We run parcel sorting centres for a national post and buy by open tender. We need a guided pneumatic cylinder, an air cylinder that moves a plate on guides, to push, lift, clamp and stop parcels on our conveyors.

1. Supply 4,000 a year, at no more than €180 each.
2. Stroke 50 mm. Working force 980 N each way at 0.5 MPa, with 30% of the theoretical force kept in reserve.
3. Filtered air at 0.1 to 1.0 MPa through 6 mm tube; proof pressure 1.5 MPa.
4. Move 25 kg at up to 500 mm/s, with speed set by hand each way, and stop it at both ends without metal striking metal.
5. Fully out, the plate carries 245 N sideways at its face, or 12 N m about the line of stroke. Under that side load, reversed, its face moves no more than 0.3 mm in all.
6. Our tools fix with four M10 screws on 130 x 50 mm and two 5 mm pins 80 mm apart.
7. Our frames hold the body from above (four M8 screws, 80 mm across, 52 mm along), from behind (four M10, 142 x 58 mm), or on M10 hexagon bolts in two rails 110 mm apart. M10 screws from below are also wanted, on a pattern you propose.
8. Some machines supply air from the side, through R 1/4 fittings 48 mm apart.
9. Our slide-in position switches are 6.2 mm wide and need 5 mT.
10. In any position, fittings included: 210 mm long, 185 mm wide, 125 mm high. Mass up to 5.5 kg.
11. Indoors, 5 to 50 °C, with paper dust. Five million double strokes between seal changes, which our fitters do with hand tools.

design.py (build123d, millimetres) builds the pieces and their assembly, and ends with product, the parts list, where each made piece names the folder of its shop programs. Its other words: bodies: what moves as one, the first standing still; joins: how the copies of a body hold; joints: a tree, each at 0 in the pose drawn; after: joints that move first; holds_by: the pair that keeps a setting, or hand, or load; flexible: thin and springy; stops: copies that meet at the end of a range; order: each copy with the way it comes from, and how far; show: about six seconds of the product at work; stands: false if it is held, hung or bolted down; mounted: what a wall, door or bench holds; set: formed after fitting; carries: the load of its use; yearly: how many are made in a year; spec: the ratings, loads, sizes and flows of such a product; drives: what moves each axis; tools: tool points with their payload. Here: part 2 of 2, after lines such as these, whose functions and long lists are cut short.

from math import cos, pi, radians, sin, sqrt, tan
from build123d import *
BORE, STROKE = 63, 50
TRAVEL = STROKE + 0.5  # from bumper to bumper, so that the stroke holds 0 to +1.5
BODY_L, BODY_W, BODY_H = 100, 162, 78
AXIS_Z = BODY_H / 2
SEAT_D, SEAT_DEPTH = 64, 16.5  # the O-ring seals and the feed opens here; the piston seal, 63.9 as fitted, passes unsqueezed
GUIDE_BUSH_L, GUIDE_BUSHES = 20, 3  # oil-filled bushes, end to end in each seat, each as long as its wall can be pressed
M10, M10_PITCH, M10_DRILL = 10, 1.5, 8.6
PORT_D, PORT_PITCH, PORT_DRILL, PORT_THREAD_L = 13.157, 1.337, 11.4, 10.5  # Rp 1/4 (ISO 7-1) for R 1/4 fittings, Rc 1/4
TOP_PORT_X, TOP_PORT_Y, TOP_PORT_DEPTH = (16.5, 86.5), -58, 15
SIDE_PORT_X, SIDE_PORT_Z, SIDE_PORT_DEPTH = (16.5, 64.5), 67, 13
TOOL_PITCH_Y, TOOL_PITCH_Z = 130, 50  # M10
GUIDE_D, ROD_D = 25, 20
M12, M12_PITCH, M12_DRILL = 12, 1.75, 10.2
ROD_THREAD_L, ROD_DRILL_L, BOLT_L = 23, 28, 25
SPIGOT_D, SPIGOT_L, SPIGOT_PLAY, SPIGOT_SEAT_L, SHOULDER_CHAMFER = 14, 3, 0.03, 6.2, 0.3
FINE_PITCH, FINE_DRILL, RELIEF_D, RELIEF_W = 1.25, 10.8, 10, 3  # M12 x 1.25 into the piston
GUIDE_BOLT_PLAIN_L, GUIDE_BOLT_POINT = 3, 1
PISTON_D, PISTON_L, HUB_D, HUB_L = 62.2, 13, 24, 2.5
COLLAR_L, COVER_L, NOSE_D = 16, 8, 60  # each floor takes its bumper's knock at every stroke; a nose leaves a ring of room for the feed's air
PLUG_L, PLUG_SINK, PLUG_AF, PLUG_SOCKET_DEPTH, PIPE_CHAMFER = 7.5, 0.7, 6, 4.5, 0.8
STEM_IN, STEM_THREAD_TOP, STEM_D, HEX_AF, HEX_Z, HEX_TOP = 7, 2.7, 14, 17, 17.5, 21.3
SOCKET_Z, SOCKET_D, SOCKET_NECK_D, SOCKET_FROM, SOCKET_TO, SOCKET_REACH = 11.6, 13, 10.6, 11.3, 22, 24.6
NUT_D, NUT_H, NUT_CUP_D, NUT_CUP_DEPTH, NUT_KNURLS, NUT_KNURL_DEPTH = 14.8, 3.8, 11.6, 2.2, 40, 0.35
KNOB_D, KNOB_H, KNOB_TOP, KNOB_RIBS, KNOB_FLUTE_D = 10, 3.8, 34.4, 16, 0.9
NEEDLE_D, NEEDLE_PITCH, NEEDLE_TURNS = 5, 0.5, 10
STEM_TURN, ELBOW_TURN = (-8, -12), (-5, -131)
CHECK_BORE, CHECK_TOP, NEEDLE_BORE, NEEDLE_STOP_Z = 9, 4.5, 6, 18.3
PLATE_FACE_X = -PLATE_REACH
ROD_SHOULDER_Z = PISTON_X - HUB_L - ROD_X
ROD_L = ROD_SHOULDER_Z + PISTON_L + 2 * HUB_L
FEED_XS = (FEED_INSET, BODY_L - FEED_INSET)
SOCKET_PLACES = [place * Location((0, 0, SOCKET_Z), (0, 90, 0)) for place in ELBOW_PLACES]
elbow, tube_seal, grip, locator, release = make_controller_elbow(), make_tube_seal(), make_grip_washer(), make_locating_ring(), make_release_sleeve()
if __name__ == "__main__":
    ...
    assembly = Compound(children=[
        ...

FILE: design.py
        *[place * release for place in SOCKET_PLACES],  # Release sleeve
    ])


def thread(male, d, pitch, start, end):
    return {"male": male, "d": d, "pitch": pitch, "from": list(start), "to": list(end)}


def controller_part(material, finish, **more):
    return {"bought": "elbow speed controller AS2201F-02-06, meter-out, R1/4 to 6 mm tube, 1 MPa", "material": material, "finish": finish, **more}


CONTROLLERS = (("front", 1, TOP_PORT_X[0]), ("rear", 2, TOP_PORT_X[1]))
NEEDLE_RANGE = 360 * NEEDLE_TURNS
NEEDLE_PARTS = ("Needle", "Needle knob", "Needle O-ring")
ELBOW_PARTS = ("Controller elbow", "Tube seal", "Grip washer", "Locating ring", "Release sleeve")
RATED_MPA, TOP_MPA, PROOF_MPA, SIDE_LOAD = 0.5, 1.0, 1.5, 245
PLATE_TORQUE = 12000  # N mm
PUSH_AREA, PULL_AREA = round(pi / 4 * BORE ** 2), round(pi / 4 * (BORE ** 2 - ROD_D ** 2))

# Supply: filtered air at 0.1 to 1.0 MPa from a five-port valve outside, by a 6 mm tube to each controller; 1.8 litres a cycle at 0.5 MPa.
# The rear port drives the plate out, the front port draws it in. A dump valve ahead of the five-port valve is the emergency stop.
# The cylinder is rated to 500 mm/s; these controllers pass air for about 320 out and 360 in. A bumper takes 3.5 J, which is slide and full payload at 500 mm/s.
# The plate closes to 11.5 from the body with the full thrust: the machine that takes the cylinder guards that gap.
# There is no electric part: the piston's magnet works switches that the user may slide into the grooves.
product = {
    "name": "Compact guided pneumatic cylinder, 63 bore, 50 stroke",
    "yearly": 4000,
    "pieces": {
        "Body": {"folder": "body", "material": "aluminium 6063-T6", "finish": "anodised aluminium", "set": True, "threads": [
            *[thread(False, PORT_D, PORT_PITCH, (x, TOP_PORT_Y, BODY_H), (x, TOP_PORT_Y, BODY_H - PORT_THREAD_L)) for x in TOP_PORT_X],
            *[thread(False, PORT_D, PORT_PITCH, (x, -BODY_W / 2, SIDE_PORT_Z), (x, PORT_THREAD_L - BODY_W / 2, SIDE_PORT_Z)) for x in SIDE_PORT_X]]},
        "End plate": {"folder": "end_plate", "material": "mild steel S235", "finish": "nickel steel"},
        "Guide rod": {"folder": "guide_rod", "material": "steel C45", "finish": "chrome", "threads": [thread(False, M12, M12_PITCH, (0, 0, 0), (0, 0, ROD_THREAD_L))]},
        "Guide bolt": {"folder": "guide_bolt", "material": "bolt steel 23MnB4", "finish": "nickel steel", "threads": [thread(True, M12, M12_PITCH, (0, 0, -GUIDE_BOLT_PLAIN_L), (0, 0, -BOLT_L))]},
        "Piston rod": {"folder": "piston_rod", "material": "steel C45", "finish": "chrome", "threads": [
            thread(False, M10, M10_PITCH, (0, 0, 0), (0, 0, ROD_THREAD_L)),
            thread(True, M12, FINE_PITCH, (0, 0, ROD_SHOULDER_Z + SPIGOT_L + RELIEF_W), (0, 0, ROD_L))]},
        "Piston": {"folder": "piston", "material": "aluminium 6061-T6", "finish": "aluminium", "threads": [
            thread(False, M12, FINE_PITCH, (0, 0, SPIGOT_SEAT_L - HUB_L), (0, 0, PISTON_L + HUB_L))]},
        "Collar": {"folder": "collar", "material": "aluminium 6061-T6", "finish": "#6e645a anodised aluminium"},
        "Head cover": {"folder": "head_cover", "material": "aluminium 6061-T6", "finish": "#6e645a anodised aluminium"},
        "Guide bush": {"folder": "guide_bush", "material": "sintered bronze", "finish": "bronze"},
        "Rod bush": {"folder": "rod_bush", "material": "sintered bronze", "finish": "bronze"},
        "Piston seal": {"folder": "piston_seal", "material": "rubber NBR", "finish": "black rubber"},
        "Rod seal": {"folder": "rod_seal", "material": "rubber NBR", "finish": "black rubber"},
        "Wear ring": {"folder": "wear_ring", "material": "acetal (POM)", "finish": "#e8dfb0 plastic", "flexible": True},
        "Bumper": {"folder": "bumper", "material": "TPU", "finish": "#d9a441 plastic"},
        "Felt holder": {"folder": "felt_holder", "material": "acetal (POM)", "finish": "black plastic"},
        "Oil felt": {"bought": "oiled felt ring 28 x 23.8 x 3.5", "material": "felt", "finish": "dark grey felt"},
        "Magnet": {"bought": "split flexible ferrite magnet ring 59.4 x 47 x 3.8, nitrile bonded", "material": "rubber NBR", "finish": "#3a302c rubber", "grams": 15},
        "Cover gasket": {"bought": "ORING 60x2", "material": "rubber NBR"},
        "Piston gasket": {"bought": "ORING 9.8x2.4", "material": "rubber NBR"},
        "Retaining ring": {"bought": "internal retaining ring (circlip) DIN 472 65 x 2.5, phosphated", "material": "spring steel", "finish": "blackened steel", "flexible": True},
        "Centre bolt": {"bought": "ISO4017 M10x25", "finish": "nickel steel"},
        "Port plug": {"bought": "hexagon socket taper plug R1/4, with sealant", "material": "bolt steel 23MnB4", "finish": "#a39a78 zinc steel",
                      "threads": [thread(True, PORT_D, PORT_PITCH, (0, 0, 0), (0, 0, -PLUG_L))]},
        "Passage ball": {"bought": "BALL 5"},
        "Label": {"bought": "self-adhesive polyester label 17 x 27", "material": "PET", "finish": "#5fa57c plastic"},
        "Controller stem": controller_part("brass C360", "nickel", threads=[thread(True, PORT_D, PORT_PITCH, (0, 0, STEM_THREAD_TOP), (0, 0, -STEM_IN)),
                                                                          thread(False, NEEDLE_D, NEEDLE_PITCH, (0, 0, NEEDLE_STOP_Z), (0, 0, HEX_TOP))]),
        "Throttle sleeve": controller_part("brass C360", "brass"),
        "Check seal": controller_part("rubber NBR", "black rubber"),
        "Swivel O-ring": controller_part("rubber NBR", "black rubber"),
        "Needle": controller_part("brass C360", "nickel", threads=[thread(True, NEEDLE_D, NEEDLE_PITCH, (0, 0, NEEDLE_STOP_Z), (0, 0, KNOB_TOP - KNOB_H))]),
        "Needle knob": controller_part("aluminium 6061-T6", "aluminium"),
        "Needle O-ring": controller_part("rubber NBR", "black rubber"),
        "Lock nut": controller_part("brass C360", "#77736b nickel", threads=[thread(False, NEEDLE_D, NEEDLE_PITCH, (0, 0, HEX_TOP), (0, 0, HEX_TOP + NUT_H - NUT_CUP_DEPTH))]),
        "Controller elbow": controller_part("PBT-GF30", "#ddd3cc plastic"),
        "Tube seal": controller_part("rubber NBR", "black rubber"),
        "Grip washer": controller_part("stainless steel 304", "stainless steel"),
        "Locating ring": controller_part("aluminium 6061-T6", "aluminium"),
        "Release sleeve": controller_part("acetal (POM)", "#d6d2c6 plastic"),
    },
    "bodies": {
        "body": ["Body-1"],
        "slide": ["End plate-1", "Guide rod-1", "Guide rod-2", "Guide bolt-1", "Guide bolt-2", "Centre bolt-1", "Piston rod-1",
                  "Piston-1", "Piston gasket-1", "Piston seal-1", "Magnet-1", "Wear ring-1"],
        **{f"{end} needle": [f"{part}-{n}" for part in NEEDLE_PARTS] for end, n, x in CONTROLLERS},
        **{f"{end} lock nut": [f"Lock nut-{n}"] for end, n, x in CONTROLLERS},
        **{f"{end} elbow": [f"{part}-{n}" for part in ELBOW_PARTS] for end, n, x in CONTROLLERS},
    },
    "joins": [
        *[[f"Guide bush-{n + 1}", "Body-1", "press"] for n in range(2 * GUIDE_BUSHES)],
        *[[f"Felt holder-{n}", "Body-1", "snap"] for n in (1, 2)],
        ["Passage ball-1", "Body-1", "press"],
        ["Body-1", "Passage ball-1", "stake"],
        ["Rod bush-1", "Collar-1", "press"],
        ["Bumper-1", "Collar-1", "snap"],
        ["Bumper-2", "Head cover-1", "snap"],
        # The retaining rings are closed with pliers and spring into their grooves
        ["Retaining ring-1", "Body-1", "snap"],
        ["Retaining ring-2", "Body-1", "snap"],
        ["Label-1", "Body-1", "glue"],
        # Every stroke ends in a knock, so the slide's threads take anaerobic locker: piston 20 N m, centre bolt 30, guide bolts 40
        ["Piston rod-1", "Piston-1", "glue"],
        ["Centre bolt-1", "Piston rod-1", "glue"],
        *[[f"Guide bolt-{n}", f"Guide rod-{n}", "glue"] for n in (1, 2)],
        *[[f"{part}-{n}", f"{seat}-{n}", "press"] for end, n, x in CONTROLLERS
          for part, seat in (("Needle knob", "Needle"), ("Throttle sleeve", "Controller stem"), ("Locating ring", "Controller elbow"))],
    ],
    "joints": [
        {"name": "stroke", "type": "slide", "on": "body", "moves": "slide", "at": [0, 0, AXIS_Z], "axis": [1, 0, 0], "range": [0, TRAVEL]},
        *[{"name": f"{end} needle", "type": "screw", "on": "body", "moves": f"{end} needle", "at": [x, TOP_PORT_Y, BODY_H + HEX_TOP], "axis": [0, 0, -1], "pitch": NEEDLE_PITCH,
           "range": [0, NEEDLE_RANGE], "after": {f"{end} lock nut": NEEDLE_RANGE}, "holds_by": [f"Lock nut-{n}", f"Controller stem-{n}"]} for end, n, x in CONTROLLERS],
        *[{"name": f"{end} lock nut", "type": "screw", "on": f"{end} needle", "moves": f"{end} lock nut", "at": [x, TOP_PORT_Y, BODY_H + HEX_TOP], "axis": [0, 0, 1],
           "pitch": NEEDLE_PITCH, "range": [0, NEEDLE_RANGE]} for end, n, x in CONTROLLERS],
        *[{"name": f"{end} elbow", "type": "hinge", "on": "body", "moves": f"{end} elbow", "at": [x, TOP_PORT_Y, BODY_H + SOCKET_Z], "axis": [0, 0, 1],
           "holds_by": [f"Swivel O-ring-{2 * n}", f"Controller elbow-{n}"]} for end, n, x in CONTROLLERS],
    ],
    "stops": [
        {"joint": "stroke", "at": 0, "between": ["Piston-1", "Bumper-1"]},
        {"joint": "stroke", "at": TRAVEL, "between": ["Piston-1", "Bumper-2"]},
    ],
    "drives": [{"joint": "stroke", "by": ["Body-1", "Piston-1"], "rated": round(RATED_MPA * PULL_AREA), "peak": round(TOP_MPA * PULL_AREA), "speed": 500, "brake": False}],
    "tools": [{"on": "End plate-1", "at": [PLATE_FACE_X, 0, AXIS_Z], "payload_kg": 25}],
    "order": [
        {"put": ["Body-1"]},
        # The bushes are pressed in on a sizing mandrel; bore, seals and rods get a thin film of lithium soap grease as they go in
        *[{"put": [f"Guide bush-{2 * k + 1}", f"Guide bush-{2 * k + 2}"], "from": [-1, 0, 0], "travel": 75} for k in range(GUIDE_BUSHES)],
        *[{"group": f"felt {n}", "steps": [{"put": [f"Felt holder-{n}"]}, {"put": [f"Oil felt-{n}"], "from": [1, 0, 0], "travel": 10}]} for n in (1, 2)],
        {"put": ["@felt 1"], "from": [-1, 0, 0], "travel": 15},
        {"put": ["@felt 2"], "from": [-1, 0, 0], "travel": 15},
        {"put": ["Passage ball-1"], "from": [1, 0, 0], "travel": 10},
        {"group": "head cover", "steps": [
            {"put": ["Head cover-1"]},
            {"put": ["Bumper-2"], "from": [-1, 0, 0], "travel": 10},
            {"put": ["Cover gasket-2"], "from": [-1, 0, 0], "travel": 10}]},
        {"put": ["@head cover"], "from": [1, 0, 0], "travel": 20},
        {"put": ["Retaining ring-2"], "from": [1, 0, 0], "travel": 10},
        {"group": "piston", "steps": [
            {"put": ["Piston rod-1"]},
            {"put": ["Piston gasket-1"], "from": [1, 0, 0], "travel": 20},
            {"put": ["Piston-1"], "from": [1, 0, 0], "travel": 30},
            {"put": ["Piston seal-1"], "from": [-1, 0, 0], "travel": 95},
            {"put": ["Magnet-1"], "from": [1, 0, 0], "travel": 15},
            {"put": ["Wear ring-1"], "from": [1, 0, 0], "travel": 15}]},
        # The piston's seal is first squeezed on the lead-in behind the feed
        {"put": ["@piston"], "from": [-1, 0, 0], "travel": 45},
        {"group": "collar", "steps": [
            {"put": ["Collar-1"]},
            {"put": ["Rod bush-1"], "from": [1, 0, 0], "travel": 15},
            {"put": ["Rod seal-1"], "from": [-1, 0, 0], "travel": 10},
            {"put": ["Bumper-1"], "from": [1, 0, 0], "travel": 10},
            {"put": ["Cover gasket-1"], "from": [1, 0, 0], "travel": 15}]},
        {"put": ["@collar"], "from": [-1, 0, 0], "travel": 90},
        {"put": ["Retaining ring-1"], "from": [-1, 0, 0], "travel": 75},
        # The spigots set the guide rods' pitch, and a key in each free end holds the rod while its bolt is tightened
        {"group": "plate", "steps": [
            {"put": ["End plate-1"]},
            {"put": ["Guide rod-1", "Guide rod-2"], "from": [1, 0, 0], "travel": 10},
            {"put": ["Guide bolt-1", "Guide bolt-2"], "from": [-1, 0, 0], "travel": 35}]},
        {"put": ["@plate"], "from": [-1, 0, 0], "travel": 85},
        # A spanner on the flats holds the piston rod. The centre bolt is really tightened with the slide drawn in, where the rod finds its line
        {"put": ["Centre bolt-1"], "from": [-1, 0, 0], "travel": 40},
        # Plugs and controllers go in with thread sealant, at 12 to 14 N m
        {"put": ["Port plug-1", "Port plug-2"], "from": [0, -1, 0], "travel": 15},
        *[{"put": [f"{part}-{n}" for part in ("Controller stem", "Throttle sleeve", "Check seal", "Lock nut", *NEEDLE_PARTS, *ELBOW_PARTS)]
           + [f"Swivel O-ring-{2 * n - 1}", f"Swivel O-ring-{2 * n}"], "from": [0, 0, 1], "travel": 15} for end, n, x in CONTROLLERS],
        {"put": ["Label-1"], "from": [0, 0, 1], "travel": 5},
    ],
    "show": [
        {"move": {"stroke": TRAVEL}, "seconds": 1},
        {"move": {"stroke": 0}, "seconds": 0.6},
        {"move": {"front lock nut": NEEDLE_RANGE / 2, "rear lock nut": NEEDLE_RANGE / 2, "front elbow": -90 - ELBOW_TURN[0], "rear elbow": -90 - ELBOW_TURN[1]}, "seconds": 0.7},
        {"move": {"front needle": NEEDLE_RANGE / 2, "rear needle": NEEDLE_RANGE / 2}, "seconds": 0.7},
        {"move": {"stroke": TRAVEL}, "seconds": 1.5, "steady": True},
        {"move": {"stroke": 0}, "seconds": 1.5, "steady": True},
    ],
    "stands": False,
    "mounted": ["Body-1"],
    "carries": [{"on": ["End plate-1"], "newtons": SIDE_LOAD}],
    "spec": {
        "size": [BODY_L - PLATE_FACE_X, BODY_W, BODY_H + KNOB_TOP],
        "grams": 4900,
        "mates": [["End plate-1", "M10"], ["Body-1", "M10"]],
        "work": [{"drive": "stroke", "by": "fluid", "out": "stroke", "travel": STROKE, "newtons": 0.7 * RATED_MPA * PULL_AREA, "rated": RATED_MPA * PULL_AREA}],
        "loads": [
            {"on": "End plate-1", "newtons": SIDE_LOAD, "way": [0, 1, 0], "at": [PLATE_FACE_X, 0, AXIS_Z]},
            {"on": "End plate-1", "newtons": TOP_MPA * PUSH_AREA, "way": [-1, 0, 0], "at": [PLATE_FACE_X, 0, AXIS_Z]},
            {"on": "End plate-1", "newtons": round(PLATE_TORQUE / (TOOL_PITCH_Y / 2)), "way": [0, 0, -1], "at": [PLATE_FACE_X, TOOL_PITCH_Y / 2, AXIS_Z]},
            {"in": "Body-1", "bar": 10 * PROOF_MPA},
        ],
        # Each chamber's exhaust, which its needle meters; incoming air passes the check seal, whatever the needle's setting
        "flows": [{"of": "air", "bar": 10 * TOP_MPA, "in": [FEED_XS[n - 1], 0, AXIS_Z + (NOSE_D + SEAT_D) / 4], "out": list((SOCKET_PLACES[n - 1] * Pos(0, 0, SOCKET_FROM)).position),
                   "open": {f"{end} needle": 0}, "shut": {f"{end} lock nut": NEEDLE_RANGE, f"{end} needle": NEEDLE_RANGE}} for end, n, x in CONTROLLERS],
    },
}
